## Background
A supplier of coating lines equips booths that spray plastic car trim, and sells its machines from a catalogue. It needs a floor-mounted six-axis painting robot with a hollow wrist, a rotary atomiser and its own stand. It expects to sell 300 a year.

## Goals
- Carry 15 kg on the tool flange, atomiser included, with the load's centre 150 mm ahead of the flange.
- Bring the wrist to racks between 0.4 and 1.6 m above the floor, 1.0 m from the robot's vertical axis, over a sweep of at least 280°.
- Tilt the tool at least 100° away from the forearm.
- Turn the three main axes at 180°/s and the three wrist axes at 360, 400 and 450°/s.
- Switch among three colours without flushing the long supply hoses.
- Let a worn wrist be exchanged in the booth with hand tools.

## Constraints
- The booth is zone 1, with solvent vapour of group IIB and temperature class T4. Everything electrical inside must be safe there.
- The robot is hosed down and wiped with thinners; protection is IP66.
- The control cabinet stands outside the booth and has a supply of 380 V, 5 kVA. Clean air at 6 bar is available.
- The atomiser needs ten lines of 3 to 6 mm. None may hang outside the wrist.
- The wrist ahead of the forearm may sweep no more than 150 mm across when straight, so that it can follow deep parts.
- Paint, air and sensor lines arrive at floor level in two flexible conduits, 42.5 mm across.
- Robot and stand together weigh at most 360 kg, for the hoists in use.

**Design reasoning**

**What the racks and the load demand**

1. **Arm lengths: 700 and 803 mm.** The shoulder axis lies 647 mm above the floor. The worst rack point is 953 mm higher and 1,000 mm out, so √(1.000² + 0.953²) = 1.38 m away. The links give 1.503 m to the second wrist joint and 1.401 m to the first, so the point stays in reach with the wrist bent.

2. **Holding torques, arm stretched level.** I estimate 17 kg for the lower arm, 36 kg for elbow and forearm, and 7 kg for the wrist. These masses are still to be weighed.
   - Axis 2: 9.81 × (17 × 0.3 + 36 × 0.9 + 7 × 1.4 + 15 × 1.71) ≈ 715 N m.
   - Axis 3: 9.81 × (36 × 0.2 + 7 × 0.68 + 15 × 1.01) ≈ 266 N m.
   - Axis 5: 15 × 9.81 × (0.106 + 0.15) ≈ 38 N m about the wrist's middle.

**Keeping sparks away from solvent**

3. **One purged interior.** Flameproof motors would each need a heavy case and its own cable gland. Instead, ordinary servomotors sit inside the castings. Air at 0.5 bar enters at the base, passes every motor through the hollow joints and leaves at the front of the elbow. Pressure and flow switches there let the cabinet hold the power off until the interior is flushed. In the purged interior, only the backup battery's circuit is live without purge, so it is intrinsically safe: 7.8 V / 100 Ω = 78 mA. The two sockets mate outside the purged wall and are flameproof.

4. **Hollow main joints.** A motor in line with its reducer would block the cable way and force the cables out into the paint. Each main motor therefore stands beside its axis and drives a hollow cycloidal reducer through a spur pair. The cable tubes have bores of 45 mm in axes 1 and 2, and 31 mm in axis 3.

| Axis | Motor | Reduction | Rated / peak torque |
|---|---|---|---|
| 1, 2 | 2 kW, 6.37 N m | 35.75 × 90/20 = 161 | 870 / 2,450 N m |
| 3 | 750 W, 2.39 N m | 35.57 × 76/19 = 142 | 265 / 660 N m |
| 4 | 400 W, 1.27 N m | 20 × 54/20 = 54 | 54 / 110 N m |
| 5 | 400 W | 54 | 54 / 80 N m |
| 6 | 400 W | 54 | 30 / 50 N m |

   Axis 2 holds its 715 N m without a balancer, which would add moving parts in the paint mist. Six M10 bolts at 84 mm radius clamp its carrier. At 45 kN each and a friction of 0.15 they hold 6 × 45 × 0.15 × 84 = 3,400 N m, above the peak.

**An arm that stands beside the load**

5. **A single lower arm, closed as a box.** A fork would need two arms and two sealed bearings at each joint. The single arm's middle lies 182 mm beside the forearm's plane, so it is twisted by (36 + 7 + 15) × 9.81 × 0.182 = 104 N m. An open channel of 8 mm wall has a torsion constant near 270 × 8³/3 = 0.05 × 10⁶ mm⁴. Closed, before its openings, it has 4 × (154 × 58)² × 8/424 = 6 × 10⁶. Between the joints the walls therefore run on under the covers, with hand holes and a window at each end.

**Ten lines through a bending wrist**

6. **Two slanted joints.** A single square joint would fold and straighten the lines in one place at every stroke. Here two joints, each slanted 30°, are geared to turn against each other; half a turn bends the wrist by 4 × 30 = 120°. Their axes always cross at the same angles. The liner keeps three bends of 30°, 60° and 30° at about 70 mm radius, against its limit of 40, and never changes length. Its 21 mm bore holds all ten lines.

7. **Wrist motors in the elbow.** Three motors with gearheads weigh 8.0 kg. At the wrist instead of the elbow they would add 8.0 × 9.81 × 0.51 = 40 N m to axis 3, which has none to spare. Three 15 mm shafts of 42CrMo4 run through the forearm tube instead. At their 11.5 mm necks, axis 4's peak gives 16 × 40,700/(π × 11.5³) = 136 MPa.

8. **Nested sleeves.** Each shaft drives a spur gear on one of three sleeves, one inside another. Bevel gears carry axes 5 and 6 round the slanted joints. Gears are 16MnCr5 with hardened teeth; shims set each bevel mesh, so no gears need lapping in pairs.

**Paint and hoses**

9. **Colour valves on the forearm.** The colour changer and metering pump sit on the forearm tube, so a colour change flushes only these two and what lies beyond them. Two halves of static-dissipative PP cover them.

10. **Conduits outside, free to slide.** They are clamped at the floor and the elbow, and slide in guides on the lower arm. A loop on the floor supplies what the joints draw.

**How 300 a year are made**

- Base and shoulder: ductile iron, cored sand castings. Iron puts the weight low.
- Lower arm, elbow, forearm tube and cast covers: A356 sand castings. Patterns suit this volume, and machining is mostly limited to joints, bores and screw seats.
- Gear cases and bulkhead: milled aluminium plate. Wrist housings: turned and milled aluminium.
- Gears and sleeves: turned, toothed, hardened, then ground on their seats.
- Stand, flat lids and brackets: laser-cut sheet and plate, bent or welded where needed.
- Process covers: vacuum-formed, with draft toward the seam. Gaskets: die-cut FKM sheet.
- Bought: motors, reducers, bearings, seals, sockets, valves, pump and atomiser.

**Order of assembly and service**

1. Weld and paint the stand. Fit the connector plate and reducer 1 to the base.
2. Lay both gear cases in the shoulder, bolt it on from below through reducer 1, close the base and bolt it to the stand.
3. Fit the lower arm with its two reducers, then motors 2 and 1.
4. Fit the elbow, its gear stage and motor 3.
5. Build the forearm on the bench and fix it with six screws. It comes off whole in the same way.
6. Slide the wrist drive's three splined stubs into their muffs. Add the wrist with six screws and two threaded pull dowels.
7. Draw in the cables, close the covers and test for leaks.
8. Add paint equipment and conduits, push in the liner, then fit the atomiser. Set the axes to their zero marks.

**Check against the brief**

- 15 kg payload: to be tested. With the forearm level, axis 3 needs 266 N m against its rated 265; only its peak leaves room. Before release the forearm must be weighed and the reducer's life worked out over a painting cycle; if that falls short, axis 3 needs a larger reducer or a lighter forearm.
- Rack reach: met, 1.401 m to the first wrist joint against 1.38 m. Sweep: met, 320° against 280°.
- Tool tilt: met, 120° against 100°.
- Speeds: to be tested. At 180°/s the large motors turn at 4,830 rpm, above the 3,000 rpm of their rating. Shafts 5 and 6 also add axis 4's speed to their own: on axis 6, 360 + 450°/s means 7,290 rpm at the motor. All six motors are therefore ordered for 5,000 rpm, which gives 5,000 × 6/54 = 555°/s at the wrist. The controller, not yet programmed, must hold axis 4 to 155°/s while axis 5 turns at full speed, and to 105°/s while axis 6 does; does the buyer need all three at full speed together? Lifting the stretched arm at 180°/s takes 715/(161 × 0.85) = 5.2 N m from motor 2 and 266/(142 × 0.85) = 2.2 N m from motor 3. At 4,830 and 4,270 rpm that is 2.6 and 1.0 kW, above their rated 2 and 0.75 kW. Whether they give this for the length of a lift is still to be worked out from their makers' curves; if not, they must be larger.
- Three colours: met, with one valve each on the forearm.
- Wrist exchange: to be tested. Six screws and two dowels free the wrist once atomiser, liner and process covers are off. But shims under sleeves 5 and 6 set their bevel meshes with it, so a new wrist alone would need its play checked in the booth. The spare therefore comes with its own wrist drive, the meshes set on the bench; the drive's six long screws and three splined stubs free both together.
- Zone 1 safety: to be tested and certified, with the motors' surface heat against the 135 °C of T4.
- IP66: to be tested.
- Thinners: not shown. The gaskets and most lip seals are FKM, which swells in ketones and esters. Which thinners does the buyer use? If they contain these, the exposed seals need another material.
- 5 kVA supply: to be tested. The motors add up to 5.95 kW, and the brakes, the valves and the cabinet itself draw on the same supply. The controller must therefore cap the motors so that all of these together stay within 5 kVA; whether this slows the robot is part of the test.
- Ten lines inside the wrist: met; the outermost reach 10 mm from the liner's middle, and its bore 10.5 mm.
- Wrist width: met, 130 mm swept when straight, against 150 mm. The atomiser's angled bell sweeps more, about 177 mm, when axis 6 turns. Do the buyer's deep parts leave room for that? If not, a straight atomiser is needed.
- Conduits: clamps and guides take 42.5 mm. Whether the floor loop is long enough at both ends of every axis is to be tested.
- Mass: about 326 kg with the stand, against 360 kg. That margin is too thin for an estimate, so both are still to be weighed.

One weak spot remains. Play in axis 5, from three gear meshes, two sliding splines and the gearbox's 3 arcmin, is about 0.1/33.75 + 0.03/31.5 + 0.03/49 + (2 × 0.03/6.8 + 0.00087)/2.7 rad = 0.47°, so the cup moves about 3 mm when its load reverses. The buyer has yet to say whether the finish allows that; if not, the splines and spur gears must fit more closely.

The robot weighs 245 kg alone and about 326 kg with its stand, and one sling may take nearly the whole load. M10 lifting eyes are rated only 230 kg, so the shoulder has two M16 eyes to DIN 580, rated 700 kg each on a straight pull. They stand 68 mm apart, so that their 63 mm rings clear each other at any angle. The shoulder's pad has 28 mm of thread for their 27 mm shanks, and ends just under 4 mm above the gear case of axis 2.

design.py (build123d, millimetres) builds the pieces and their assembly, and ends with product, the parts list, where each made piece names the folder of its shop programs. Its other words: bodies: what moves as one, the first standing still; joins: how the copies of a body hold; joints: a tree, each at 0 in the pose drawn; couples: gears, screws, belts and cables; cables: drawn only; order: each copy with the way it comes from, and how far; show: about six seconds of the product at work; stands: false if it is held, hung or bolted down; mounted: what a wall, door or bench holds; yearly: how many are made in a year; spec: the ratings, loads, sizes and flows of such a product; drives: what moves each axis; tools: tool points with their payload; tolerances: datums, sizes and fits that matter, by piece. Part 1 of 5:

FILE: design.py
"""Six-axis painting robot with a hollow wrist, a rotary atomiser and its stand."""
import math
from collections import defaultdict
from functools import cache, partial
from typing import NamedTuple

from build123d import *

# ---------------------------------------------------------------- axes and pose
FLOOR_T = 20
SHOULDER_HEIGHT = 627  # axis 2 above the foot
ARM_LENGTH = 700
FOREARM_LENGTH = 803  # axis 3 to where axis 6 leaves the second slanted joint
SLANT = 30  # of both wrist joints
WRIST_SPAN = 102  # between their crossings with the wrist's axis
HEADING, LEAN, PITCH = 56, 17, 11
ROLL, BEND = 70, -20  # axes 4 and 5 from their zero marks
CARRIER_1, CARRIER_2, CARRIER_3 = -208, 118, 125  # the reducers' carrier faces: z under axis 2, y beside axis 1
MOTOR_1_ANGLE, MOTOR_2_ANGLE = -20, 240  # where the motors stand round their axes

# ---------------------------------------------------------------- screws: coarse pitch, clearance hole, head
THREAD = {3: (0.5, 3.4, 5.5), 4: (0.7, 4.5, 7), 5: (0.8, 5.5, 8.5), 6: (1, 6.6, 10), 8: (1.25, 9, 13), 10: (1.5, 11, 16), 12: (1.75, 13.5, 18), 16: (2, 18, 24)}
FINE_PITCH = 1
DRILL_POINT, DOT_POINT = 140, 118
LEAD_IN = 0.5
EDGE_BREAK = 0.35  # milled on the cut edges that a hand meets, unless the piece is tumbled; not drawn
SPOT_DEPTH, SPOT_SOCKET, SPOT_BUTTON = 1, 10, 11  # spot faces in the cast covers: depth, and diameter under an M5 socket or button head
PILOT_PLAY = 0.07  # a side, in the bores that take a reducer
TIGHT = 0.01  # a side, under a bearing's ring or a bush
GASKET_T, GASKET_SHEET = 1, 1.2  # squeezed, and as cut
LIP_SQUEEZE = 0.15  # a side, of a shaft seal
SHIM = 0.5  # nominal; one that sets a mesh is chosen from 0.3 to 0.7, one that fills a gap from 0.2 to 0.8
DRAFT = 1.5


class Holes(NamedTuple):
    """Like holes. kind: tap, fine (tap), clear, sunk or countersunk for a screw of size d; drill, ream, dot or spot (face) of diameter d. at: each mouth, z out of the metal."""
    kind: str
    d: float
    depth: float
    at: list


def cos(a):
    return math.cos(math.radians(a))


def sin(a):
    return math.sin(math.radians(a))


def tan(a):
    return math.tan(math.radians(a))


def polar(r, angles, centre=(0, 0)):
    return [(centre[0] + r * cos(a), centre[1] + r * sin(a)) for a in angles]


def spaced(count, first=0.0):
    return [first + 360 * k / count for k in range(count)]


def both(points):
    """The points and their mirror images across the first axis."""
    return [*points, *((a, -b, *rest) for a, b, *rest in reversed(points) if b)]


def frame(origin, z, x):
    return Plane(origin, x_dir=x, z_dir=z).location


def up(z):
    return Pos(0, 0, z)


def down(z):
    return Pos(0, 0, z) * Rot(180, 0, 0)


def left(y):
    """A face that looks along +y; its coordinates are x and -z."""
    return frame((0, y, 0), (0, 1, 0), (1, 0, 0))


def right(y):
    """A face that looks along -y; its coordinates are x and z."""
    return frame((0, y, 0), (0, -1, 0), (1, 0, 0))


def ahead(x):
    """A face that looks along +x; its coordinates are y and z."""
    return frame((x, 0, 0), (1, 0, 0), (0, 1, 0))


def behind(x):
    """A face that looks along -x; its coordinates are -y and z."""
    return frame((x, 0, 0), (-1, 0, 0), (0, -1, 0))


def on(face, points):
    return [face * Pos(*p) for p in points]


def radial(r, z, angles):
    return [Rot(0, 0, a) * Pos(r, 0, z) * Rot(0, 90, 45) for a in angles]


def thread_pitch(kind, d):
    return FINE_PITCH if kind == "fine" else THREAD[d][0]


def hole_section(kind, d, depth):
    """Half the section of one hole, from its mouth down."""
    point = tan(90 - (DOT_POINT if kind == "dot" else DRILL_POINT) / 2)
    if kind in ("tap", "fine"):
        pitch = thread_pitch(kind, d)
        core, drilled = round(d - pitch + 0.01, 1) / 2, depth + 3 * pitch
        return [(0, 0), (d / 2, 0), (d / 2, -depth), (core, -depth), (core, -drilled), (0, -drilled - core * point)]
    if kind in ("drill", "ream", "dot"):
        return [(0, 0), (d / 2, 0), (d / 2, -depth), (0, -depth - d / 2 * point)]
    if kind == "spot":  # the cutter also clears a wall or fillet that rises beside the mouth
        return ring(0, d / 2, -depth, d)
    r, head = THREAD[d][1] / 2, THREAD[d][2] / 2 + 0.75
    mouth = {"clear": [(r, 0)], "sunk": [(head, 0), (head, -sunk(d)), (r, -sunk(d))], "countersunk": [(1.12 * d, 0), (r, r - 1.12 * d)]}[kind]
    return [(0, 0), *mouth, (r, -depth), (0, -depth)]


def sunk(d):
    return d + 0.4


def half_section(points):
    """A sketch in the XZ plane through (r, z); a third number is the radius of the arc that ends there."""
    with BuildSketch(Plane.XZ) as sketch:
        with BuildLine():
            for a, b in zip(points, points[1:] + points[:1]):
                RadiusArc(a[:2], b[:2], b[2]) if len(b) > 2 else Line(a[:2], b[:2])
        make_face()
    return sketch.sketch


def broken(points, c=LEAD_IN):
    """The section with a chamfer on each square outside corner that has room for one."""
    turn = math.copysign(1, sum(a[0] * b[1] - b[0] * a[1] for a, b in zip(points, points[1:] + points[:1])))
    out = []
    for a, p, b in zip(points[-1:] + points[:-1], points, points[1:] + points[:1]):
        u, v = Vector(*p[:2]) - Vector(*a[:2]), Vector(*b[:2]) - Vector(*p[:2])
        square = abs(u.dot(v)) < 1e-6 and u.cross(v).Z * turn > 0 and len(p) == len(b) == 2
        if square and p[0] > 0 and min(u.length, v.length) >= 3 * c:
            out += [tuple(Vector(*p) - u.normalized() * c)[:2], tuple(Vector(*p) + v.normalized() * c)[:2]]
        else:
            out.append(p)
    return out


def ring(bore, outside, z0, z1):
    return [(bore, z0), (outside, z0), (outside, z1), (bore, z1)]


def outline(points, r=0, face=Location()):
    """A polygon on a face with rounded corners; a third number is that corner's own radius."""
    with BuildSketch(Plane(face)) as sketch:
        Polygon(*(p[:2] for p in points), align=None)
        for p in points:
            if radius := p[2] if len(p) > 2 else r:
                fillet(sketch.vertices().sort_by_distance(p[:2])[0], radius)
    return sketch.sketch


def box(x0, x1, y0, y1):
    return [(x0, y0), (x1, y0), (x1, y1), (x0, y1)]


def disc(r, face=Location(), centre=(0, 0)):
    with BuildSketch(Plane(face)) as sketch:
        with Locations(centre):
            Circle(r)
    return sketch.sketch


def inset(points, by):
    """A counter-clockwise polygon with each side moved in; by is one distance or one for each side."""
    sides = []
    for k, (a, b) in enumerate(zip(points, points[1:] + points[:1])):
        along = (Vector(*b[:2]) - Vector(*a[:2])).normalized()
        sides.append((Vector(*a[:2]) + Vector(-along.Y, along.X) * (by[k] if isinstance(by, list) else by), along))
    return [tuple(p + u * ((q - p).cross(v).Z / u.cross(v).Z))[:2] for (p, u), (q, v) in zip(sides[-1:] + sides[:-1], sides)]


@cache
def hole_shape(kind, d, depth):
    with BuildPart() as hole:
        revolve(half_section(hole_section(kind, d, depth)), Axis.Z)
        if kind == "countersunk":
            extrude(disc(1.12 * d), LEAD_IN)
    return hole.part


def drill(*patterns):
    """Cuts the holes in the part that is being built."""
    for holes in (p for p in patterns if p.at):
        with Locations(*holes.at):
            add(hole_shape(*holes[:3]), mode=Mode.SUBTRACT)


def turned(section, *patterns):
    with BuildPart() as part:
        revolve(half_section(section), Axis.Z)
        drill(*patterns)
    return part.part


def plate(sketch, thickness, *patterns):
    with BuildPart() as part:
        extrude(sketch, thickness)
        drill(*patterns)
    return part.part


def gasket(outer, inner, d, points):
    with BuildPart() as part:
        extrude(outer, GASKET_SHEET)
        extrude(inner, GASKET_SHEET, mode=Mode.SUBTRACT)
        drill(Holes("clear", d, GASKET_SHEET, on(up(GASKET_SHEET), points)))
    return part.part


def threads(*patterns):
    """The tapped holes of a bought unit, for its entry in the list of pieces."""
    return [{"male": False, "d": h.d, "pitch": THREAD[h.d][0], "from": list(at.position), "to": list((at * up(-h.depth)).position)} for h in patterns for at in h.at]


# ---------------------------------------------------------------- gear teeth
PRESSURE_ANGLE, BACKLASH = 20, 0.08  # off each tooth's thickness
WRIST_BACKLASH = 0.05  # the wrist's spur gears have 0.1 of play in a mesh, which takes up 0.12 of run-out from hardening and of error in their centres
BEVEL_BACKLASH = 0.015  # its bevel gears are shimmed to 0.03 of play at the tightest place of each mesh
SPLINE, SPLINE_ANGLE, SPLINE_R, SPLINE_NECK = (0.8, 17), 25, 7.4, 5.75  # module and teeth; the radii of its tips, and of the neck in which the hob runs out


def involute(module, teeth, angle, backlash, r, k, side):
    """The point at the radius r on one flank of tooth k."""
    pitch_r = module * teeth / 2
    at_pitch, here = (math.tan(a) - a for a in (math.radians(angle), math.acos(min(pitch_r * cos(angle) / r, 1))))
    half = (math.pi * module / 2 - backlash) / (2 * pitch_r) + at_pitch - here
    return polar(r, [360 * k / teeth + side * math.degrees(half)])[0]


def spur_teeth(module, teeth, z, backlash=BACKLASH, angle=PRESSURE_ANGLE):
    """Involute teeth in the plane at z, the first on +x."""
    pitch_r, flank = module * teeth / 2, partial(involute, module, teeth, angle, backlash)
    root_r, tip_r = pitch_r - 1.25 * module, pitch_r + module
    start = max(pitch_r * cos(angle), root_r)
    with BuildSketch(Plane.XY.offset(z)) as sketch:
        with BuildLine():
            for k in range(teeth):
                for side in (-1, 1):
                    ThreePointArc(*(flank(r, k, side) for r in (start, (start + tip_r) / 2, tip_r)))
                    if start > root_r:
                        Line(flank(root_r, k, side), flank(start, k, side))
                Line(flank(tip_r, k, -1), flank(tip_r, k, 1))
                Line(flank(root_r, k, 1), flank(root_r, k + 1, -1))
        make_face()
    return sketch.sketch


def hob(module, teeth, z0, z1, backlash=WRIST_BACKLASH, angle=PRESSURE_ANGLE):
    """Cuts the gaps between z0 and z1 in the part that is being built."""
    with BuildSketch(Plane.XY.offset(z0)) as gaps:
        Circle(module * (teeth / 2 + 2))
        add(spur_teeth(module, teeth, 0, backlash, angle), mode=Mode.SUBTRACT)
    extrude(gaps.sketch, z1 - z0, dir=(0, 0, 1), mode=Mode.SUBTRACT)


def cut_spline(z0, z1):
    hob(*SPLINE, z0, z1, 0, SPLINE_ANGLE)


BEVEL_ANGLE, BEVEL_ADDENDUM = 22.5, 0.75  # pressure angle; stub teeth, in modules


class Bevel(NamedTuple):
    """Straight bevel teeth about z, with involute flanks and a fully rounded root."""
    teeth: int
    inner: float  # pitch radius at the small end
    outer: float
    slope: float  # of the pitch cone from a flat face
    apex: float  # z of the cone's apex
    faces: int  # the teeth point to +z or -z
    first: float  # the first gap, in pitches from +x

    @property
    def cone(self):
        return self.outer / cos(self.slope)

    @property
    def addendum(self):
        return BEVEL_ADDENDUM * 2 * self.outer / self.teeth

    def tip(self, r):
        return r, self.apex - self.faces * r * tan(self.slope - math.degrees(math.atan(self.addendum / self.cone)))

    def flank(self, height):
        """A point on the side of a gap at the large end: across it, and above the pitch cone."""
        pitch = math.radians(90 - self.slope)
        base, here = math.asin(math.sin(pitch) * cos(BEVEL_ANGLE)), pitch + math.atan(height / self.cone)
        rolled = [math.acos(math.cos(a) / math.cos(base)) / math.sin(base) - math.acos(math.tan(base) / math.tan(a)) for a in (here, pitch)]
        half = math.pi / 2 / self.teeth + BEVEL_BACKLASH / 2 / self.outer + rolled[0] - rolled[1]
        ray = Vector(math.sin(here) * math.cos(half), math.sin(here) * math.sin(half), -math.cos(here)).rotate(Axis.Y, -self.slope)
        return self.cone * ray.Y / ray.X, self.cone * ray.Z / ray.X

    def lean(self, height):
        """The flank's angle there, from the middle of the gap."""
        (w0, h0), (w1, h1) = self.flank(height - 0.01), self.flank(height + 0.01)
        return math.degrees(math.atan2(w1 - w0, h1 - h0))

    @property
    def root(self):
        """The radius of the root at the large end, and the height of its centre."""
        (w, h), lean = self.flank(-self.addendum), self.lean(-self.addendum)
        return w / cos(lean), h + w * tan(lean)

    @property
    def run(self):
        """From where to where the gaps are cut, as shares of the cone's length."""
        return (self.inner - 2) / self.outer, (self.outer + 2.5) / self.outer

    def across(self, share):
        """The plane that crosses the gap on +x at that share of the cone's length; its y points out of the gap."""
        along = Vector(cos(self.slope), 0, -self.faces * sin(self.slope))
        return frame(Vector(0, 0, self.apex) + along * share * self.cone, along, (0, self.faces, 0))


def cut_teeth(bevel):
    """Cuts the gaps of a bevel gear in the part that is being built."""
    side, (radius, centre) = [bevel.flank(k * bevel.addendum) for k in (-1, 0, 1.2)], bevel.root
    with BuildPart(mode=Mode.PRIVATE) as gap:
        for share in bevel.run:
            a, b = ([(way * share * w, share * h) for w, h in side] for way in (1, -1))
            with BuildSketch(Plane(bevel.across(share))):
                with BuildLine():
                    ThreePointArc(*a)
                    Line(a[-1], b[-1])
                    ThreePointArc(*b[::-1])
                    ThreePointArc(b[0], (0, share * (centre - radius)), a[0])
                make_face()
        loft(ruled=True)
    with PolarLocations(0, bevel.teeth, 360 * bevel.first / bevel.teeth):
        add(gap.part, mode=Mode.SUBTRACT)


# ---------------------------------------------------------------- standard parts
@cache
def make_screw(name):
    standard, size = name.split(" M")
    d, length = map(int, size.split("x"))
    head, key = THREAD[d][2] / 2, {3: 2.5, 4: 3, 5: 4, 6: 5, 8: 6, 10: 8, 12: 10, 16: 14}[d]
    tip = [(0, -length), (0.4 * d, -length), (d / 2, 0.1 * d - length)]
    with BuildPart() as screw:
        if standard == "ISO4762":
            revolve(half_section([*tip, (d / 2, 0), (head, 0), (head, 0.9 * d), (0.9 * head, d), (0, d)]), Axis.Z)
            top, socket = d, 0.55 * d
        elif standard == "ISO7380":
            top, socket, key = 0.55 * d, 0.35 * d, 0.62 * d
            revolve(half_section([*tip, (d / 2, 0), (0.95 * d, 0), (0.95 * d, 0.08 * d), (0.4 * d, top, -1.1 * d), (0, top)]), Axis.Z)
        elif standard == "ISO10642":
            top, socket, key = 0, 0.4 * d, 0.62 * d
            revolve(half_section([*tip, (d / 2, -0.62 * d), (1.12 * d, 0), (0, 0)]), Axis.Z)
        else:
            revolve(half_section([*tip, (d / 2, 0), (0, 0)]), Axis.Z)
            with BuildSketch():
                RegularPolygon(head, 6, major_radius=False)
            extrude(amount=0.625 * d)
            socket = 0
        if socket:
            with BuildSketch(Plane.XY.offset(top)):
                RegularPolygon(key / 2, 6, major_radius=False)
            extrude(amount=-socket, mode=Mode.SUBTRACT)
    return screw.part


@cache
def make_nut(d):
    with BuildPart() as nut:
        with BuildSketch():
            RegularPolygon(THREAD[d][2] / 2, 6, major_radius=False)
            Circle(d / 2, mode=Mode.SUBTRACT)
        extrude(amount=0.9 * d)
    return nut.part


@cache
def make_ring(bore, outside, width):
    """A bush, washer, snap ring or seal, by its diameters."""
    return turned(ring(bore / 2, outside / 2, 0, width))


def make_shaft_seal(shaft, outside, width, squeeze=LIP_SQUEEZE):
    return make_ring(shaft - 2 * squeeze, outside, width)


@cache
def make_race(bore, outside, width, inner):
    """One ring of a bearing; the rolling elements are drawn as a rib of the outer ring"""
    a, b = bore / 2, outside / 2
    split, rib = a + 0.33 * (b - a), a + 0.2 * (b - a)
    track = [(split, 0), (split, 0.3 * width), (rib, 0.3 * width), (rib, 0.7 * width), (split, 0.7 * width), (split, width)]
    if inner:
        return turned([(a, 0.3), (a + 0.3, 0), *track, (a + 0.3, width), (a, width - 0.3)])
    return turned([(b, 0.3), (b - 0.3, 0), *((r + 0.02, z + 0.02 * ((z < width / 2) - (z > width / 2)) * (0 < z < width)) for r, z in track), (b - 0.3, width), (b, width - 0.3)])


@cache
def make_pin(d, length):
    return turned(broken(ring(0, d / 2, 0, length)))


KEY_DEPTH = {4: 2.5, 5: 3}  # DIN 6885: the seat's depth in the shaft, by the key's width


def keyseat(d, width, z0, z1):
    """The outline of a round-ended key or its seat, on the seat's floor at the +x side of a shaft along z."""
    with BuildSketch(Plane(ahead(d / 2 - KEY_DEPTH[width]))) as sketch:
        with Locations((0, (z0 + z1) / 2)):
            SlotOverall(z1 - z0, width, rotation=90)
    return sketch.sketch


def keyway(d, width):
    """How far a hub's keyway reaches from the axis."""
    return d / 2 + width - KEY_DEPTH[width] + 0.3


def cut_keyway(d, width, z0, z1):
    extrude(outline(box(0, keyway(d, width), -width / 2, width / 2), face=up(z0)), z1 - z0, mode=Mode.SUBTRACT)


@cache
def make_key(d, width, length):
    return plate(keyseat(d, width, 0, length), width)


SET_SCREW, GREASE_PLUG = 4, 8  # each as long as it is thick
PLUG_PROUD = 1  # a grease plug (DIN 906) stands so far out when its taper thread is tight; the taper is not drawn


@cache
def make_set_screw(d):
    with BuildPart() as screw:
        revolve(half_section([(0, -d), (0.4 * d, -d), (d / 2, -0.9 * d), (d / 2, 0), (0, 0)]), Axis.Z)
        with BuildSketch():
            RegularPolygon(d / 4, 6, major_radius=False)
        extrude(amount=-0.4 * d, mode=Mode.SUBTRACT)
    return screw.part


def zero_mark(*places):
    """A drilled dot. Each axis has a pair, one on each link, which line up at its zero"""
    return Holes("dot", 3, 1, list(places))


def set_screw_hole(shaft, hub, z):
    """Through a hub of that radius, across from its keyway."""
    return Holes("tap", SET_SCREW, hub - shaft / 2 + 0.5, radial(hub, z, [180]))


# ---------------------------------------------------------------- servomotors, each with brake, resolver and a sealed shaft whose end is made to order
class Motor(NamedTuple):
    """z = 0 is the flange's face; the shaft points to -z. stator, brake and resolver are where those sections end."""
    square: float
    flange: float
    pilot: float
    circle: float
    screw: int
    shaft: float
    key: int
    key_length: float
    shaft_length: float
    stator: float
    brake: float
    resolver: float

    @property
    def screws(self):
        return polar(self.circle / 2, spaced(4, 45))

    @property
    def cap(self):
        return 0.32 * self.square


MOTOR_L = Motor(100, 10, 95, 115, 8, 16, 5, 20, 28, 120, 158, 186)
MOTOR_M = Motor(80, 8, 70, 90, 5, 12, 4, 16, 24, 88, 120, 143)
MOTOR_S = Motor(60, 0, 50, 70, 5, 12, 0, 0, 34, 64, 92, 110)
GEARHEAD_LENGTH, MOTOR_PILOT, GEARHEAD_SHAFT, SPLINE_LENGTH = 58, 3, 15, 23
GEARHEAD_TAPS = Holes("tap", MOTOR_S.screw, 12, on(down(0), MOTOR_S.screws))


def motor_outline(m, z):
    """The frame's square, its corners cut off flat for the screws and their driver."""
    with BuildSketch(Plane.XY.offset(z)) as sketch:
        Rectangle(m.square, m.square)
        with PolarLocations(m.circle / 2 - THREAD[m.screw][2] / 2 - 1.5 + 20, 4, 45):
            Rectangle(40, 80, mode=Mode.SUBTRACT)
    return sketch.sketch


def motor_flange(m):
    with BuildSketch() as sketch:
        Rectangle(m.square, m.square)
        Circle(m.circle / 2 + m.square / 11, mode=Mode.INTERSECT)
    return sketch.sketch


def socket_at(m, signal):
    """The mouth of a motor's power or signal socket: at the side, or at the end of the small motors."""
    if m is MOTOR_S:
        return Pos(0, 0, m.resolver + 8) if signal else Pos(-m.square / 2 + 5, 0, m.resolver)
    return Pos(-m.cap - 14 if signal else -m.square / 2 - 14, 0, (m.brake + (m.resolver if signal else m.stator)) / 2) * Rot(0, -90, 0)


@cache
def make_stator(m):
    with BuildPart() as stator:
        extrude(motor_outline(m, 0), m.stator)
        if m.flange:
            extrude(motor_flange(m), m.flange)
            extrude(disc(m.pilot / 2), -MOTOR_PILOT)
            drill(Holes("clear", m.screw, m.flange, on(up(m.flange), m.screws)))
        extrude(disc(m.shaft / 2 + 0.02, up(-MOTOR_PILOT)), m.stator + MOTOR_PILOT, mode=Mode.SUBTRACT)
        extrude(disc(m.square / 4 + 0.5, up(18)), m.stator - 30, mode=Mode.SUBTRACT)
    return stator.part


@cache
def make_rotor(m):
    r, core, tip = m.shaft / 2, m.square / 4, -m.shaft_length if m.flange else -12
    with BuildPart() as rotor:
        revolve(half_section([(0, tip), (r - LEAD_IN, tip), (r, tip + LEAD_IN), (r, 18.05), (core, 18.05), (core, m.stator - 12.05), (r, m.stator - 12.05), (r, m.stator + 12), (core, m.stator + 12), (core, m.stator + 16), (r, m.stator + 16), (r, m.resolver - 5), (0, m.resolver - 5)]), Axis.Z)
        if m.flange:
            extrude(keyseat(m.shaft, m.key, tip + 1, tip + 1 + m.key_length), m.key, mode=Mode.SUBTRACT)
    return rotor.part


@cache
def make_brake(m):
    with BuildPart() as brake:
        extrude(motor_outline(m, m.stator), m.brake - m.stator)
        extrude(disc(5 if m is MOTOR_S else 11, socket_at(m, False)), m.brake - m.resolver if m is MOTOR_S else -14)
        extrude(disc(m.shaft / 2 + 0.3, up(m.stator)), m.brake - m.stator, mode=Mode.SUBTRACT)
        extrude(disc(m.square / 4 + 1, up(m.stator + 11.8)), 4.4, mode=Mode.SUBTRACT)
    return brake.part


@cache
def make_resolver(m):
    with BuildPart() as cap:
        revolve(half_section(broken([(m.shaft / 2 + 0.3, m.brake), (m.cap, m.brake), (m.cap, m.resolver), (0, m.resolver), (0, m.resolver - 4), (m.shaft / 2 + 0.3, m.resolver - 4)])), Axis.Z)
        extrude(disc(7, socket_at(m, True)), -8 if m is MOTOR_S else -16)
    return cap.part


@cache
def make_gearhead():
    m = MOTOR_S
    with BuildPart() as head:
        extrude(motor_flange(m), GEARHEAD_LENGTH)
        extrude(disc(m.pilot / 2), -MOTOR_PILOT)
        extrude(disc(GEARHEAD_SHAFT / 2 + 0.02, up(-MOTOR_PILOT)), GEARHEAD_LENGTH + MOTOR_PILOT, mode=Mode.SUBTRACT)
        extrude(disc(22.5, up(18)), GEARHEAD_LENGTH - 24, mode=Mode.SUBTRACT)
        drill(GEARHEAD_TAPS)
    return head.part


@cache
def make_gearhead_output():
    end, r, top = -MOTOR_S.shaft_length, GEARHEAD_SHAFT / 2, GEARHEAD_LENGTH - 12.5
    spline = [(0, end), (SPLINE_R - 1.5, end), (SPLINE_R, end + 1.5), (SPLINE_R, end + SPLINE_LENGTH + 1), (r, end + SPLINE_LENGTH + 1)]
    with BuildPart() as output:
        revolve(half_section(spline + broken([(r, 18.05), (22, 18.05), (22, GEARHEAD_LENGTH - 6.05), (7, GEARHEAD_LENGTH - 6.05), (7, top), (0, top)])), Axis.Z)
        cut_spline(end, end + SPLINE_LENGTH + 0.5)
    return output.part


# ---------------------------------------------------------------- main joints: hollow cycloidal reducer, spur stage, motor
GAP, GUARD_T, FLANGE_T = 3, 6, 12  # from the carrier's face: air, seal ring, the case's flange
CASE_FACE = GAP + GUARD_T + FLANGE_T
WHEEL_GAP, WHEEL_PILOT, SPIGOT = 2, 3, 4
CASE_ANGLES = spaced(8, 11.25), spaced(8, 33.75)  # screws under the seal ring, and through it


class Drive(NamedTuple):
    """z = 0 is the carrier's face, +z the motor's side, +x the way to the pinion. Sizes across are radii."""
    motor: Motor
    ratio: float  # with the case held; the input turns one less against the carrier
    flange: float
    body: float
    length: float
    case_circle: float
    case_screw: int
    guard: float
    carrier: float
    pilot: float
    bolt_circle: float
    bolt: int
    bolt_angles: tuple  # of the carrier's tapped holes, for bolts from the motor's side
    through_angles: tuple  # of its plain holes, for bolts from the far side into the gear case
    wall: float  # of the casting that the carrier is bolted to
    sleeve: tuple  # bore and outside of the input sleeve
    wheel_screw: int
    wheel_bore: float
    module: float
    teeth: tuple
    width: float
    height: float  # of the gear case
    flats: float  # half its width
    tube: tuple  # bore and outside of the cable tube, and how far it reaches past the spinning input sleeve
    dowel: tuple  # diameter and length of the pin between carrier and casting

    @property
    def centres(self):
        return self.module * sum(self.teeth) / 2

    @property
    def top(self):
        return self.wall + self.height

    @property
    def gears(self):
        return self.wall + WHEEL_GAP

    def bolts(self, through):
        return both(polar(self.bolt_circle, self.through_angles if through else self.bolt_angles))

    @property
    def wheel_screws(self):
        return polar(sum(self.sleeve) / 2, spaced(6))

    @property
    def dowel_at(self):
        return [(-self.bolt_circle, 0)]

    @property
    def seal_track(self):
        """Where the cable tube runs in its seal."""
        return self.tube[1] - 0.5

    def case_screws(self, through):
        return polar(self.case_circle, CASE_ANGLES[through])

    def room(self, gear):
        """The radius of the gear case's pocket for the pinion (0) or the wheel (1)."""
        return self.module * (self.teeth[gear] / 2 + 1) + 1.5


LARGE = Drive(MOTOR_L, 36.75, 125, 99.5, 73, 116.5, 8, 131, 94, 75, 84, 10, (55, 105, 155), (40, 85, 135), 24, (29, 41), 5, 28, 1.5, (20, 90), 14, 30, 94, (22.5, 25.5, 5), (10, 24))
SMALL = Drive(MOTOR_M, 36.57, 90.5, 74, 58, 83, 6, 100, 68, 53, 61, 8, (), (57, 123, 161), 18, (21, 29), 4, 18.7, 1.25, (19, 76), 12, 26, 60, (15.5, 18, 12), (8, 20))
SEAL_HEIGHT, SEAL_WIDTH, TUBE_SEAL_WIDTH, TUBE_LIP = 7, 5, 4, 2
BOLT_WASHER = (10.5, 20, 2)
REAR_SEAL = 4  # height and width of the two lip seals that close a reducer's far side
ZERO_ANGLE, NOTCH_ANGLES, NOTCH = -15, (16, 100), (30, 3.5)  # on a seal ring: its zero mark, and the notches in the large one's rim, by radius and depth
NOTCHES = polar(LARGE.guard + NOTCH[0] - NOTCH[1], NOTCH_ANGLES)


def carrier_taps(j):
    return Holes("tap", j.bolt, 20, on(up(0), j.bolts(False)))


def through_holes(j):
    return Holes("clear", j.bolt, j.length + 1, on(down(-j.length - 1), j.bolts(True)))


def sleeve_taps(j):
    return Holes("tap", j.wheel_screw, 12, on(up(j.gears + WHEEL_PILOT), j.wheel_screws))


def case_taps(j, face, depth):
    return Holes("tap", j.case_screw, depth, on(face, j.case_screws(0) + j.case_screws(1)))


@cache
def make_reducer_case(j):
    bore, top = j.carrier - 2, -GAP - GUARD_T
    section = [(bore, top), (j.flange, top), (j.flange, -CASE_FACE), (j.body, -CASE_FACE), (j.body, 1 - j.length), (j.body - 1, -j.length), (bore + REAR_SEAL, -j.length), (bore + REAR_SEAL, REAR_SEAL - j.length), (bore, REAR_SEAL - j.length), (bore, -42), (bore + 3, -42), (bore + 3, -30), (bore, -30)]
    return turned(section, Holes("sunk", j.case_screw, FLANGE_T, on(up(top), j.case_screws(0))), Holes("clear", j.case_screw, FLANGE_T, on(up(top), j.case_screws(1))))


@cache
def make_reducer_carrier(j):
    r, bore, neck = j.carrier - 2.03, j.sleeve[1] + 0.03, -GAP - GUARD_T + 0.2
    section = [(bore, SPIGOT), (j.pilot - 1, SPIGOT), (j.pilot, SPIGOT - 1), (j.pilot, 0), (j.carrier, 0), (j.carrier, neck), (r, neck), (r, -30.03), (r + 3, -30.03), (r + 3, -41.97), (r, -41.97), (r, -j.length - 1), (j.sleeve[1] + REAR_SEAL, -j.length - 1), (j.sleeve[1] + REAR_SEAL, REAR_SEAL - j.length), (bore, REAR_SEAL - j.length), (bore, -42.03), (bore + 8, -42.03), (bore + 8, -29.97), (bore, -29.97)]
    return turned(section, carrier_taps(j), through_holes(j), Holes("ream", j.dowel[0], j.dowel[1] / 2, on(up(0), j.dowel_at)))


@cache
def make_reducer_input(j):
    (bore, r), top = j.sleeve, j.gears + WHEEL_PILOT
    return turned([(bore, top), (r - LEAD_IN, top), (r, top - LEAD_IN), (r, -30), (r + 7.5, -30), (r + 7.5, -42), (r, -42), (r, -j.length), (bore, -j.length)], sleeve_taps(j))


def make_rear_seal(r):
    """Between case and carrier, or between carrier and input sleeve."""
    return make_shaft_seal(2 * r, 2 * (r + REAR_SEAL), REAR_SEAL)


def guard_section(j):
    bore, top, under = j.carrier + SEAL_HEIGHT, -GAP, -GAP - GUARD_T
    return broken([(bore, top), (j.guard, top), (j.guard, 1 - CASE_FACE), (j.flange + 0.05, 1 - CASE_FACE), (j.flange + 0.05, under), (bore, under)], 1)


def guard_holes(j):
    return Holes("clear", j.case_screw, GUARD_T, on(up(-GAP), j.case_screws(1)))


def guard_mark(j):
    return zero_mark(*on(up(-GAP), polar(j.guard - 4, [ZERO_ANGLE])))


@cache
def make_seal_ring(j):
    with BuildPart() as guard:
        revolve(half_section(guard_section(j)), Axis.Z)
        for centre in NOTCHES if j is LARGE else ():
            extrude(disc(NOTCH[0], centre=centre), -CASE_FACE, mode=Mode.SUBTRACT)
        drill(guard_holes(j), guard_mark(j))
    return guard.part


def make_lip_seal(j):
    return make_shaft_seal(2 * j.carrier, 2 * (j.carrier + SEAL_HEIGHT), SEAL_WIDTH)


def make_tube_seal(j):
    """It keeps the grease of the gears from running out along the cable tube."""
    return make_shaft_seal(2 * j.seal_track, 2 * j.sleeve[0], TUBE_SEAL_WIDTH)


def wheel_section(j):
    tip = j.module * (j.teeth[1] / 2 + 1)
    return broken([(j.wheel_bore, WHEEL_PILOT), (j.sleeve[1] + 0.01, WHEEL_PILOT), (j.sleeve[1] + 0.01, 0), (tip, 0), (tip, j.width), (j.wheel_bore, j.width)])


def wheel_holes(j):
    return Holes("sunk", j.wheel_screw, j.width - WHEEL_PILOT, on(up(j.width), j.wheel_screws))


@cache
def make_wheel(j):
    with BuildPart() as wheel:
        revolve(half_section(wheel_section(j)), Axis.Z)
        extrude(spur_teeth(j.module, j.teeth[1], 0), j.width, mode=Mode.INTERSECT)
        drill(wheel_holes(j))
    return wheel.part


class Pinion(NamedTuple):
    """Keyed on its shaft. face: the teeth, from and to along z; hub: the radius beside them."""
    module: float
    teeth: int
    shaft: float
    key: int
    face: tuple
    hub: float
    length: float

    @property
    def bore(self):
        return self.shaft / 2 + 0.01

    @property
    def section(self):
        tip, (z0, z1) = self.module * (self.teeth / 2 + 1), self.face
        return broken([(self.bore, 0), *[(self.hub, 0), (self.hub, z0)] * bool(z0), (tip, z0), (tip, z1), (self.hub, z1), (self.hub, self.length), (self.bore, self.length)], 0.3)

    @property
    def set_screw(self):
        return set_screw_hole(self.shaft, self.hub, self.face[1] + 3)


@cache
def make_pinion(p):
    with BuildPart() as pinion:
        revolve(half_section(p.section), Axis.Z)
        extrude(spur_teeth(p.module, p.teeth, 0), p.length, mode=Mode.INTERSECT)
        cut_keyway(p.shaft, p.key, 0, p.length)
        if p.length - p.face[1] > SET_SCREW:
            drill(p.set_screw)
    return pinion.part


def motor_pinion(j):
    m = j.motor
    return Pinion(j.module, j.teeth[0], m.shaft, m.key, (0, j.width + 1), m.shaft / 2 + SET_SCREW, m.shaft_length - MOTOR_PILOT - 0.5)


def gear_case_outline(j, z=0):
    half = j.motor.square / 2 + 2
    with BuildSketch(Plane.XY.offset(z)) as sketch:
        Circle(j.carrier + 1)
        Rectangle(400, 2 * j.flats, mode=Mode.INTERSECT)
        with Locations((j.centres, 0)):
            RectangleRounded(2 * half, 2 * half, 12)
        fillet([v for v in sketch.vertices() if abs(abs(v.Y) - half) < 0.01 and math.hypot(v.X, v.Y) < j.carrier + 1.01], 10.5)
    return sketch.sketch


def gear_case_holes(j):
    m = j.motor
    return Holes("clear", j.bolt, j.height, on(up(j.height), j.bolts(False))), Holes("tap", m.screw, 15, on(up(j.height) * Pos(j.centres, 0), m.screws)), Holes("tap", j.bolt, j.height, on(up(j.height), j.bolts(True)))


def gear_case_depth(j):
    return WHEEL_GAP + j.width + 2


def grease_holes(j):
    """One to fill by, one to let the old grease out."""
    return Holes("fine", GREASE_PLUG, j.height - gear_case_depth(j), on(up(j.height), polar(j.room(1) - 10, (-80, 80))))


@cache
def make_gear_case(j):
    with BuildPart() as case:
        extrude(gear_case_outline(j), j.height)
        extrude(disc(j.pilot), -SPIGOT)
        extrude(disc(j.room(1), up(-SPIGOT)), SPIGOT + gear_case_depth(j), mode=Mode.SUBTRACT)
        extrude(disc(j.room(0), up(-SPIGOT), (j.centres, 0)), SPIGOT + j.height, mode=Mode.SUBTRACT)
        extrude(disc(j.motor.pilot / 2 + 0.01, up(j.height), (j.centres, 0)), -MOTOR_PILOT - 0.5, mode=Mode.SUBTRACT)
        extrude(disc(j.tube[1]), j.height, mode=Mode.SUBTRACT)
        extrude(disc(j.tube[1] + TUBE_LIP + 0.5, up(j.height)), -TUBE_LIP - 0.2, mode=Mode.SUBTRACT)
        drill(*gear_case_holes(j), grease_holes(j))
    return case.part


BEAD, BEAD_AT, BEAD_LAND, BEAD_PLAY = 0.3, 7, 0.7, 0.2  # in the cable guide: how deep it catches, how far from the tube's end, its width, and its room in the groove
BEAD_GROOVE = (0.4, 1.6)  # depth, and width of the floor


def tube_section(j):
    """It lines the way through the reducer, and is 0.08 tight in the gear case."""
    (bore, r, past), top = j.tube, j.top - 0.2
    end = -j.length - past
    (depth, width), edge = BEAD_GROOVE, end + BEAD_AT - BEAD - BEAD_PLAY
    groove = [(j.seal_track, edge), (j.seal_track - depth, edge + depth), (j.seal_track - depth, edge + depth + width), (j.seal_track, edge + 3 * depth + width)] if j is SMALL else []
    return broken([(bore, end + 1.2), (bore + 1.2, end), (j.seal_track - 0.5, end), (j.seal_track, end + 0.5), *groove, (j.seal_track, top - 11), (r + 0.04, top - 9), (r + 0.04, top - TUBE_LIP), (r + TUBE_LIP, top - TUBE_LIP), (r + TUBE_LIP, top), (bore + 1.5, top), (bore, top - 1.5)])


@cache
def make_cable_tube(j):
    return turned(tube_section(j))


GUIDE_R, GUIDE_T, GUIDE_HUB, GUIDE_BORE = 69, 3, (18.7, 9), SMALL.seal_track + 0.05
GUIDE_BEAD = [(GUIDE_BORE, GUIDE_HUB[1]), (SMALL.seal_track - BEAD, BEAD_AT + BEAD_LAND), (SMALL.seal_track - BEAD, BEAD_AT), (GUIDE_BORE, BEAD_AT - BEAD - GUIDE_BORE + SMALL.seal_track)]
CABLE_GUIDE = broken([(GUIDE_BORE, 0), (GUIDE_R - 2, 0), (GUIDE_R, 2), (GUIDE_R, GUIDE_T), (GUIDE_HUB[0], GUIDE_T), GUIDE_HUB, *GUIDE_BEAD])


def make_cable_guide():
    """The bead in its thin hub snaps into a groove at the end of axis 3's cable tube; it keeps the harness off the heads of the carrier's bolts."""
    return turned(CABLE_GUIDE)


def inner_pad(j, face, low):
    """The pad inside a casting that the gear case stands on."""
    with BuildSketch(Plane(face * up(j.wall))) as sketch:
        Circle(j.carrier)
        Rectangle(400, 2 * j.flats, mode=Mode.INTERSECT)
        with Locations((j.centres, 0)):
            Circle(j.room(0) + 4)
    return extrude(sketch.sketch, -low, mode=Mode.PRIVATE)


def carrier_holes(j, face, through):
    return Holes("clear", j.bolt, j.wall, on(face * down(0), j.bolts(through))), Holes("ream", j.dowel[0] + 0.03, j.dowel[1] / 2 + 1.5, on(face * down(0), j.dowel_at))


class Stop(NamedTuple):
    """A hardened pin, pressed into a casting, with a polyurethane buffer round it"""
    circle: float  # from the axis
    pin: int
    length: int
    depth: float  # in the casting
    buffer: tuple  # outside and height

    @property
    def seat(self):
        """The radius of its hole, 0.04 tight."""
        return self.pin / 2 - 0.02


# Axis 1 meets at 161 degrees, buffer on buffer; axis 2 at 137, its buffer on the arm's flank; axis 3 at 3 degrees past its range forward and 9 backward.
MAIN_STOP, ELBOW_STOP = Stop(158, 25, 55, 30, (52, 24)), Stop(127, 16, 40, 22, (52, 18))


def stop_seat(s, at):
    """Cuts the pin's hole in the part that is being built."""
    extrude(disc(s.seat, at), -s.depth, mode=Mode.SUBTRACT)


def make_stop_buffer(s):
    return turned(broken(ring(s.pin / 2 - 0.2, s.buffer[0] / 2, 0, s.buffer[1]), 1.5))


# ---------------------------------------------------------------- stand
FLOOR_PLATE = box(-370, 240, -440, 230)
ANCHORS = box(-335, 205, -405, 195)
UPSTAND_Y, UPSTAND_HALF, UPSTAND_T, UPSTAND_TOP = -300, 202, 12, 552
LEDGE_TOP, LEDGE_DEPTH = 468, 110
UPSTAND_BOLTS = [(-162, 41), (162, 41)]  # above the ledge
COLUMN_HALF, COLUMN_DEPTH, COLUMN_T = 130, 90, 5
GUSSET_HALF, GUSSET_HEIGHT, GUSSET_TOP, GUSSET_T, GUSSET_ANGLE = 110, 36, 22, 4, 70
CHAFE_BAR, CHAFE_T, CHAFE_SLEEVE = box(-185, 185, 21, 61), 10, 18  # the conduits slide on it
FOOT_HALF, FOOT_BOLTS = 200, box(-160, 160, -160, 160)
FOOT_DOWELS, FOOT_SLOT = [(-120, -172), (120, -172)], (15, 14.04)  # the base takes the first in a hole, the second in a slot that points at it
CLAMP_SCREWS, CLAMP_HEIGHT, CONDUIT_D = [(0, -18), (0, 18)], 31, 42.5
BRACKET_T = 5
LUG, LUG_CLAMPS = box(-30, 30, 0, 140), [(0, 38), (0, 104)]
FLOOR_EARTH = Holes("tap", 6, 12, [Pos(130, -235, FLOOR_T)])
FLOOR_HOLES = Holes("tap", 16, FLOOR_T, on(up(FLOOR_T), FOOT_BOLTS)), Holes("ream", 14, FLOOR_T, on(up(FLOOR_T), FOOT_DOWELS)), Holes("clear", 16, FLOOR_T, on(up(FLOOR_T), ANCHORS))


def clamp_holes(centres, t):
    """Countersunk from the back, for conduit clamps that stand on the face z = t."""
    return Holes("countersunk", 5, t, [Pos(*c) * down(0) * Pos(*s) for c in centres for s in CLAMP_SCREWS])


def make_floor_plate():
    return plate(outline(FLOOR_PLATE, 20), FLOOR_T, *FLOOR_HOLES, FLOOR_EARTH)


def make_column():
    """A channel along z, its web on y = 0 and its legs toward +y."""
    w, t = COLUMN_HALF, COLUMN_T
    section = [(-w, COLUMN_DEPTH), (-w, 0, 2 * t), (w, 0, 2 * t), (w, COLUMN_DEPTH), (w - t, COLUMN_DEPTH), (w - t, t, t), (t - w, t, t), (t - w, COLUMN_DEPTH)]
    return plate(outline(section), LEDGE_TOP - UPSTAND_T - FLOOR_T)


def make_ledge():
    return plate(outline(box(-UPSTAND_HALF, UPSTAND_HALF, -LEDGE_DEPTH, UPSTAND_T + 12), 3), UPSTAND_T)


def make_upstand():
    return plate(outline([(-UPSTAND_HALF, 0, 0), (UPSTAND_HALF, 0, 0), (UPSTAND_HALF, UPSTAND_TOP - LEDGE_TOP), (-UPSTAND_HALF, UPSTAND_TOP - LEDGE_TOP)], 3), UPSTAND_T, Holes("clear", 12, UPSTAND_T, on(up(UPSTAND_T), UPSTAND_BOLTS)))


GUSSET_LEG = (GUSSET_HEIGHT - GUSSET_T) / sin(GUSSET_ANGLE)  # inside, from the corner to the ledge


def make_gusset():
    """A bent strip along x: its top lies on z = 0, and its leg slopes down toward -y."""
    t, a = GUSSET_T, GUSSET_ANGLE
    toe = (-GUSSET_TOP - GUSSET_LEG * cos(a), -GUSSET_LEG * sin(a))
    section = [(0, 0), (-GUSSET_TOP, 0, t), toe, (toe[0] - t * sin(a), toe[1] + t * cos(a)), (-GUSSET_TOP - t * tan(a / 2), t, 2 * t), (0, t)]
    return plate(outline(section, face=ahead(-GUSSET_HALF)), 2 * GUSSET_HALF)


def make_chafe_bar():
    return plate(outline(CHAFE_BAR, 10), CHAFE_T, Holes("drill", CHAFE_SLEEVE + 0.4, CHAFE_T, on(up(CHAFE_T), UPSTAND_BOLTS)))


def make_conduit_lug():
    return plate(outline([(*p, 8 * (p[1] > 0)) for p in LUG]), BRACKET_T, clamp_holes(LUG_CLAMPS, BRACKET_T))


CLAMP_TAPS = Holes("tap", 5, 8, on(down(0), CLAMP_SCREWS))
CLAMP_PLAY, GUIDE_PLAY = 0.75, 2


@cache
def make_conduit_clamp(play):
    """For NW36 conduit, which runs along x: a clamp grips its ribs, a guide has play and lets it slide."""
    with BuildPart() as clamp:
        with BuildSketch(Plane.YZ):
            with Locations((0, CLAMP_HEIGHT)):
                Circle(28)
            Rectangle(52, CLAMP_HEIGHT, align=(Align.CENTER, Align.MIN))
            with Locations((28, CLAMP_HEIGHT)):
                RectangleRounded(8, 14, 2)
            with Locations((0, CLAMP_HEIGHT)):
                Circle(CONDUIT_D / 2 + play, mode=Mode.SUBTRACT)
        extrude(amount=10, both=True)
        drill(CLAMP_TAPS)
    return clamp.part


# ---------------------------------------------------------------- base
BASE_HEIGHT = SHOULDER_HEIGHT + CARRIER_1 - CASE_FACE
FOOT_T, FOOT_PAD, BASE_WALL = 25, 35, 22
BASE_R = 150, 132  # at the foot and at the top
PORT_Y, PORT_Z = -168, 135  # the face of the connector plate, and its middle
PORT_WINDOW, PORT_PLATE, PORT_T = box(-70, 70, -62, 62), box(-90, 90, -82, 82), 8
PORT_SEAT = box(-105, 105, -86, 95)
PORT_SCREWS = box(-80, 80, -72, 72) + polar(80, (0, 180)) + polar(72, (90, 270))
PORT = right(PORT_Y) * Pos(0, PORT_Z)
BASE_STOP, RIB_Y = Pos(0, MAIN_STOP.circle, BASE_HEIGHT), MAIN_STOP.circle + 24
LID_R, LID_WAY, LID_RECESS, LID_T, LID_SCREWS = 120, 98, 8, 3, polar(109, spaced(8, 22.5))  # the way to the bolts of axis 1
BASE_FOOT_HOLES = Holes("clear", 16, FOOT_PAD, on(up(FOOT_PAD), FOOT_BOLTS)), Holes("ream", 14.02, FOOT_T + 1, [Pos(*FOOT_DOWELS[0]) * down(0)])
BASE_SLOT = Pos(*FOOT_DOWELS[1]) * down(0)
BASE_LID_HOLES = Holes("tap", 5, 10, on(down(LID_RECESS), LID_SCREWS))
BASE_TOP_HOLES = case_taps(LARGE, up(BASE_HEIGHT), 19)
BASE_PORT_HOLES = Holes("tap", 6, 12, on(PORT, PORT_SCREWS))
# The main earth terminal is a lug behind the window's lower edge, milled bare, with a screw for each wire: from the power socket, to the connector plate, to the lower arm.
PORT_WALL, EARTH_LUG, EARTH_LUG_T = 17, box(16, 90, -82, -44), 18
EARTH_FACE = -PORT_WALL - 1
BASE_EARTH = Holes("tap", 6, 10, on(PORT * up(EARTH_FACE), [(x, -53) for x in (26, 42, 58)]))


def base_body(stock=0):
    with BuildPart() as body:
        extrude(outline(box(-FOOT_HALF, FOOT_HALF, -FOOT_HALF, FOOT_HALF), 36, up(-stock)), FOOT_T + stock, taper=DRAFT * (not stock) or 1.3)
        for bolt in FOOT_BOLTS:
            extrude(disc(30, up(FOOT_T - 1), bolt), FOOT_PAD - FOOT_T + 1, taper=10)
        grown = BASE_R[1] - stock * (BASE_R[0] - BASE_R[1]) / (BASE_HEIGHT - FOOT_T - 12)
        revolve(half_section([(0, FOOT_T - 1), (BASE_R[0] + 12, FOOT_T - 1), (BASE_R[0] + 12, FOOT_T), (BASE_R[0], FOOT_T + 12, 12.6), (grown, BASE_HEIGHT + stock), (0, BASE_HEIGHT + stock)]), Axis.Z)
        # the connector box, and the rib that carries the stop of axis 1
        loft([outline(box(-102, 102, PORT_Y - 8, 0), 8, up(FOOT_T - 1)), outline(box(-96, 96, PORT_Y - 3.5, 0), 8, up(PORT_Z + 92))])
        loft([outline(box(-34, 34, 0, RIB_Y + 8), 14, up(FOOT_T - 1)), outline(box(-26, 26, 0, RIB_Y), 14, up(BASE_HEIGHT + stock))])
    return body.part


def base_room(stock=0):
    with BuildPart() as room:
        low, high, bore = BASE_R[0] - BASE_WALL, BASE_R[1] - BASE_WALL + 2, LARGE.body + PILOT_PLAY - stock
        revolve(half_section([(0, -stock), (LID_WAY, -stock), (LID_WAY, 26), (low - 10, 26), (low, 36, -10), (high, BASE_HEIGHT - 48), (LARGE.body + 3, BASE_HEIGHT - 26), (bore, BASE_HEIGHT - 26), (bore, BASE_HEIGHT + stock), (0, BASE_HEIGHT + stock)]), Axis.Z)
        extrude(outline(box(-84, 84, PORT_Z - 76, PORT_Z + 76), 14, right(0)), -PORT_Y - PORT_WALL)
        extrude(outline(EARTH_LUG, 5, PORT * up(-PORT_WALL)), -EARTH_LUG_T, mode=Mode.SUBTRACT)
        extrude(outline(box(-16, 16, 50, BASE_HEIGHT - 50), 8, right(0)), 10 - RIB_Y)
    return room.part


def foot_slot(at):
    with BuildSketch(Plane(at)) as sketch:
        SlotOverall(*FOOT_SLOT)
    return sketch.sketch


def make_base():
    with BuildPart() as base:
        add(base_body())
        add(base_room(), mode=Mode.SUBTRACT)
        extrude(outline(PORT_SEAT, face=PORT), 10, mode=Mode.SUBTRACT)
        extrude(outline(PORT_WINDOW, 12, PORT), EARTH_FACE, mode=Mode.SUBTRACT)
        extrude(disc(LID_R + 1), LID_RECESS, mode=Mode.SUBTRACT)
        extrude(foot_slot(BASE_SLOT), -FOOT_T - 1, mode=Mode.SUBTRACT)
        stop_seat(MAIN_STOP, BASE_STOP)
        drill(*BASE_FOOT_HOLES, BASE_LID_HOLES, BASE_TOP_HOLES, BASE_PORT_HOLES, BASE_EARTH)
    return base.part


def make_base_lid():
    return plate(disc(LID_R), LID_T, Holes("clear", 5, LID_T, on(up(LID_T), LID_SCREWS)))


def make_base_gasket():
    return gasket(disc(LID_R), disc(LID_WAY), 5, LID_SCREWS)


class Socket(NamedTuple):
    """Its contacts mate outside the purged wall, so it is flameproof: they are potted, and part while the plug's shell still closes the flame path."""
    square: float
    flange: float
    pitch: float  # of its four screws
    shell: float
    height: float
    tail: float  # across the part that passes through the plate
    back: float  # where the leads leave it, from the plate's inner face

    @property
    def screws(self):
        return box(-self.pitch / 2, self.pitch / 2, -self.pitch / 2, self.pitch / 2)


POWER_SOCKET, SIGNAL_SOCKET = Socket(70, 4, 56, 63, 50, 55, -2), Socket(42, 4, 32, 32, 40, 27, -2)
POWER_PLUG, SIGNAL_PLUG, AIR_INLET = (0, -30), (-28, 30), (28, 30)
SOCKETS = {"Power socket": (POWER_SOCKET, POWER_PLUG), "Signal socket": (SIGNAL_SOCKET, SIGNAL_PLUG)}
EARTH_OUTSIDE, EARTH_INSIDE = (60, -30), (45, -5)
BATTERY, BATTERY_AT, BATTERY_EAR, BATTERY_SCREWS = (18, 34, 42), (-51, -40), 3, [(-13.5, 0), (13.5, 0)]
BOARD, BOARD_POSTS, BOARD_GAP = box(-66, 66, -18, 58), box(-61, 61, -13, 53) + [(0, 53)], 50
PORT_CLEARANCE = Holes("clear", 6, PORT_T, on(up(PORT_T), PORT_SCREWS))
PORT_TAPS = [Holes("tap", 4, PORT_T, [at for s, centre in SOCKETS.values() for at in on(Pos(*centre, PORT_T), s.screws)]), Holes("tap", 3, PORT_T, on(Pos(*BATTERY_AT, PORT_T), BATTERY_SCREWS) + on(up(PORT_T), BOARD_POSTS)), Holes("tap", 12, PORT_T, on(up(PORT_T), [AIR_INLET])), Holes("tap", 6, PORT_T, on(up(PORT_T), [EARTH_OUTSIDE, EARTH_INSIDE]))]


def make_connector_plate():
    with BuildPart() as part:
        extrude(outline(PORT_PLATE, 10), PORT_T)
        for s, centre in SOCKETS.values():
            extrude(disc(s.tail / 2 + 0.5, centre=centre), PORT_T, mode=Mode.SUBTRACT)
        drill(PORT_CLEARANCE, *PORT_TAPS)
    return part.part

def make_connector_gasket():
    return gasket(outline(PORT_PLATE, 10), outline(PORT_WINDOW, 12), 6, PORT_SCREWS)


def make_socket(s):
    """The coupling nut's thread and the O-ring under the flange are not drawn"""
    half, r, floor = s.square / 2, s.shell / 2, s.height - 28
    with BuildPart() as socket:
        extrude(outline(box(-half, half, -half, half), 5), s.flange)
        revolve(half_section(broken([(0, s.back - PORT_T), (s.tail / 2, s.back - PORT_T), (s.tail / 2, 1), (r, 1), (r, s.height), (r - 4, s.height), (r - 4, floor), (0, floor)], 1)), Axis.Z)
        drill(Holes("clear", 4, s.flange, on(up(s.flange), s.screws)))
    return socket.part


def make_battery():
    """Its cells, fuse and resistor are potted together, so that nothing ahead of the current limit can be touched."""
    (width, length, height), reach = BATTERY, BATTERY_SCREWS[1][0] + 4
    with BuildPart() as battery:
        extrude(outline(box(-width / 2, width / 2, -length / 2, length / 2), 4), height)
        extrude(outline(box(-reach, reach, -5, 5), 3), BATTERY_EAR)
        drill(Holes("clear", 3, BATTERY_EAR, on(up(BATTERY_EAR), BATTERY_SCREWS)))
    return battery.part


@cache
def make_union(d, through):
    """A push-in bulkhead union for tube, screwed into a plate of that thickness."""
    with BuildPart() as union:
        revolve(half_section([(d / 4, -through - 6), (d / 2 - 1, -through - 6), (d / 2 - 1, -through), (d / 2, -through), (d / 2, 10), (d / 2 - 0.5, 10), (d / 2 - 0.5, 13), (d / 4, 13)]), Axis.Z)
        with BuildSketch():
            RegularPolygon(d / 2 + 1, 6, major_radius=False)
            Circle(d / 4, mode=Mode.SUBTRACT)
        extrude(amount=5)
    return union.part


FITTING_LENGTH = 14


@cache
def make_fitting():
    """A push-in fitting for 4 mm tube: a round body with a hexagon socket, on an M5 stud."""
    return turned([(1.25, -4), (2.5, -4), (2.5, 0), (4, 0), (4, FITTING_LENGTH - 2), (3.2, FITTING_LENGTH - 2), (3.2, FITTING_LENGTH), (2, FITTING_LENGTH), (2, 3), (1.25, 3)])


@cache
def make_board_post():
    with BuildPart() as post:
        with BuildSketch():
            RegularPolygon(2.75, 6, major_radius=False)
        extrude(amount=BOARD_GAP)
        extrude(disc(1.5), -6)
        drill(Holes("tap", 3, 7, [up(BOARD_GAP)]))
    return post.part


BOARD_T, BOARD_CORNER = 1.6, 2
BOARD_LINK, BATTERY_PLUG, RESOLVER_PLUGS = (44, 5), (-BATTERY_AT[0], -5), [(x, 51) for x in (-47, -30, -13, 13, 30, 47)]  # the board faces into the base; the first two are on its back


def make_board():
    return plate(outline(BOARD, BOARD_CORNER), BOARD_T, Holes("drill", 3.2, BOARD_T, on(up(BOARD_T), BOARD_POSTS)))


# ---------------------------------------------------------------- shoulder: x forward, y along axis 2, origin where axes 1 and 2 cross
SHOULDER = [(-137, -163, 14), (163, -163, 14), (163, 40, 40), (122, 108, 40), (62, 124, 60), (0, 114, 60), (-81, 79, 40), (-137, 12, 24)]  # x and z
SHOULDER_LEFT, SHOULDER_WALL = 105, 8
RIM_SLOPE, RIM_THROUGH, RIM_BOTTOM, RIM_WIDTH, RIM_T = 52, (0, -26, 12), -203, 21, 15
RIM_FACE = Pos(*RIM_THROUGH) * Rot(RIM_SLOPE, 0, 0)
RIM = [(x, max((z - RIM_THROUGH[2]) / sin(RIM_SLOPE), RIM_BOTTOM)) for x, z, _ in SHOULDER]
RIM_OPENING = inset(RIM, [17.5] + [RIM_WIDTH] * 7)
RIM_SCREWS = [(-122, -192), (-25, -193), (50, -193), (148, -192), (152, -110), (153, -20), (138, 64), (102, 115), (24, 123), (-50, 91), (-109, 23), (-126, -58), (-126, -137)]
COVER_FLANGE, COVER_HEIGHT, COVER_WALL = 7, 71, 5
COVER_FACETS = [66, 4, 22, 48, 52, 46, 31, 4]  # how far each side leans in, from the bottom one round to the rear
EYE_PAD, EYES, EYE_Y = box(26, 138, 80, 130), (52, 120), 85
AXIS_1 = up(CARRIER_1) * Rot(0, 0, MOTOR_1_ANGLE)
DRUM_R, DRUM = 104, [(-20, -100, 0), (130, -104, 30), (156, 0, 30), (112, 78, 40), (-20, 100, 0)]  # round the gear case of axis 1
AXIS_2 = frame((0, CARRIER_2, 0), (0, -1, 0), (cos(MOTOR_2_ANGLE), 0, sin(MOTOR_2_ANGLE)))
STOP_1, STOP_2 = Pos(-MAIN_STOP.circle, 0) * down(CARRIER_1 + 6), left(CARRIER_2 + 13) * Pos(0, MAIN_STOP.circle)  # the seats of their pins
STOP_BOSS_R, EYE_PAD_Y = 24, SHOULDER_LEFT - 2
POINTER = left(EYE_PAD_Y) * Pos(*polar(LARGE.guard - 4, [-90 - ZERO_ANGLE])[0])  # a pin that points at the zero mark of axis 2
SHOULDER_PLUG = frame((-135.5, 85, -22), (-cos(1), sin(1), 0), (0, 0, 1))  # for the leak test's gauge
SCOOPS = [((118, -44), 32, 7), ((126, -8), 22, 4)]  # place, radius and depth
SHOULDER_HOLES = {
    "under": carrier_holes(LARGE, AXIS_1, True),
    "left": carrier_holes(LARGE, AXIS_2, False),
    "top": (Holes("tap", 16, 28, on(up(EYE_PAD[2][1]), [(x, EYE_Y) for x in EYES])),),
    "rim": (Holes("tap", 5, 10.5, on(RIM_FACE, RIM_SCREWS)),),
    "pointer": (Holes("ream", 5, 14, [POINTER]),),
    "jig": (Holes("tap", GREASE_PLUG, 10, [SHOULDER_PLUG]), zero_mark(*radial(DRUM_R, CARRIER_1 + 20, [ZERO_ANGLE - 90]))),
}


def drum(by, z, size=1.0):
    with BuildSketch(Plane.XY.offset(z)) as sketch:
        Circle(size * (DRUM_R - by))
        add(outline([(size * p[0], size * p[1], size * (q[2] - by) * bool(q[2])) for p, q in zip(inset(DRUM, by), DRUM)]))
    return sketch.sketch


def shoulder_body(stock=0):
    """All that the pattern gives, before the slanted face is cut; parted at y = 0."""
    with BuildPart() as body:
        extrude(outline(SHOULDER, face=right(0)), SHOULDER_LEFT, dir=(0, 1, 0), taper=1)
        fillet(body.faces().sort_by(Axis.Y)[-1].edges(), 9)
        extrude(outline(SHOULDER, face=right(0)), 175, taper=1)
        pad = [(x, z + stock * (z > 100)) for x, z in EYE_PAD]
        loft([outline(inset(pad, [-2, -2, -2 * bool(stock), -2]), face=right(0)), outline(pad, face=right(EYE_PAD_Y))])
        extrude(disc(100, left(SHOULDER_LEFT - 12)), CARRIER_2 - SHOULDER_LEFT + 12 + stock, taper=3)
        extrude(disc(STOP_BOSS_R + 1, STOP_2 * up(-40)), 40 + stock, taper=2)
        extrude(drum(0, CARRIER_1 + 14), 40)
        loft([drum(0, CARRIER_1 + 14), drum(0, CARRIER_1 + 10, 0.3)], ruled=True)
        extrude(disc(100, up(CARRIER_1 + 14)), -14 - stock)
        # the stop of axis 1: a boss under the rear edge, tied to the drum
        add(STOP_1 * revolve(half_section([(0, stock), (0, -36 - STOP_BOSS_R), (STOP_BOSS_R, -36, -STOP_BOSS_R), (STOP_BOSS_R, stock)]), Axis.Z, mode=Mode.PRIVATE))
        extrude(disc(18, ahead(-MAIN_STOP.circle), (0, CARRIER_1 + 33)), MAIN_STOP.circle - DRUM_R + 5)
    return body.part


def shoulder_outside(stock=0):
    """What lies beyond the cover's face."""
    with BuildPart() as outside:
        extrude(outline(box(-250, 250, -330, 300), face=RIM_FACE * up(stock)), 260)
        extrude(outline(box(-250, 250, -330, RIM_BOTTOM), face=RIM_FACE * up(stock)), -19 - stock)
    return outside.part
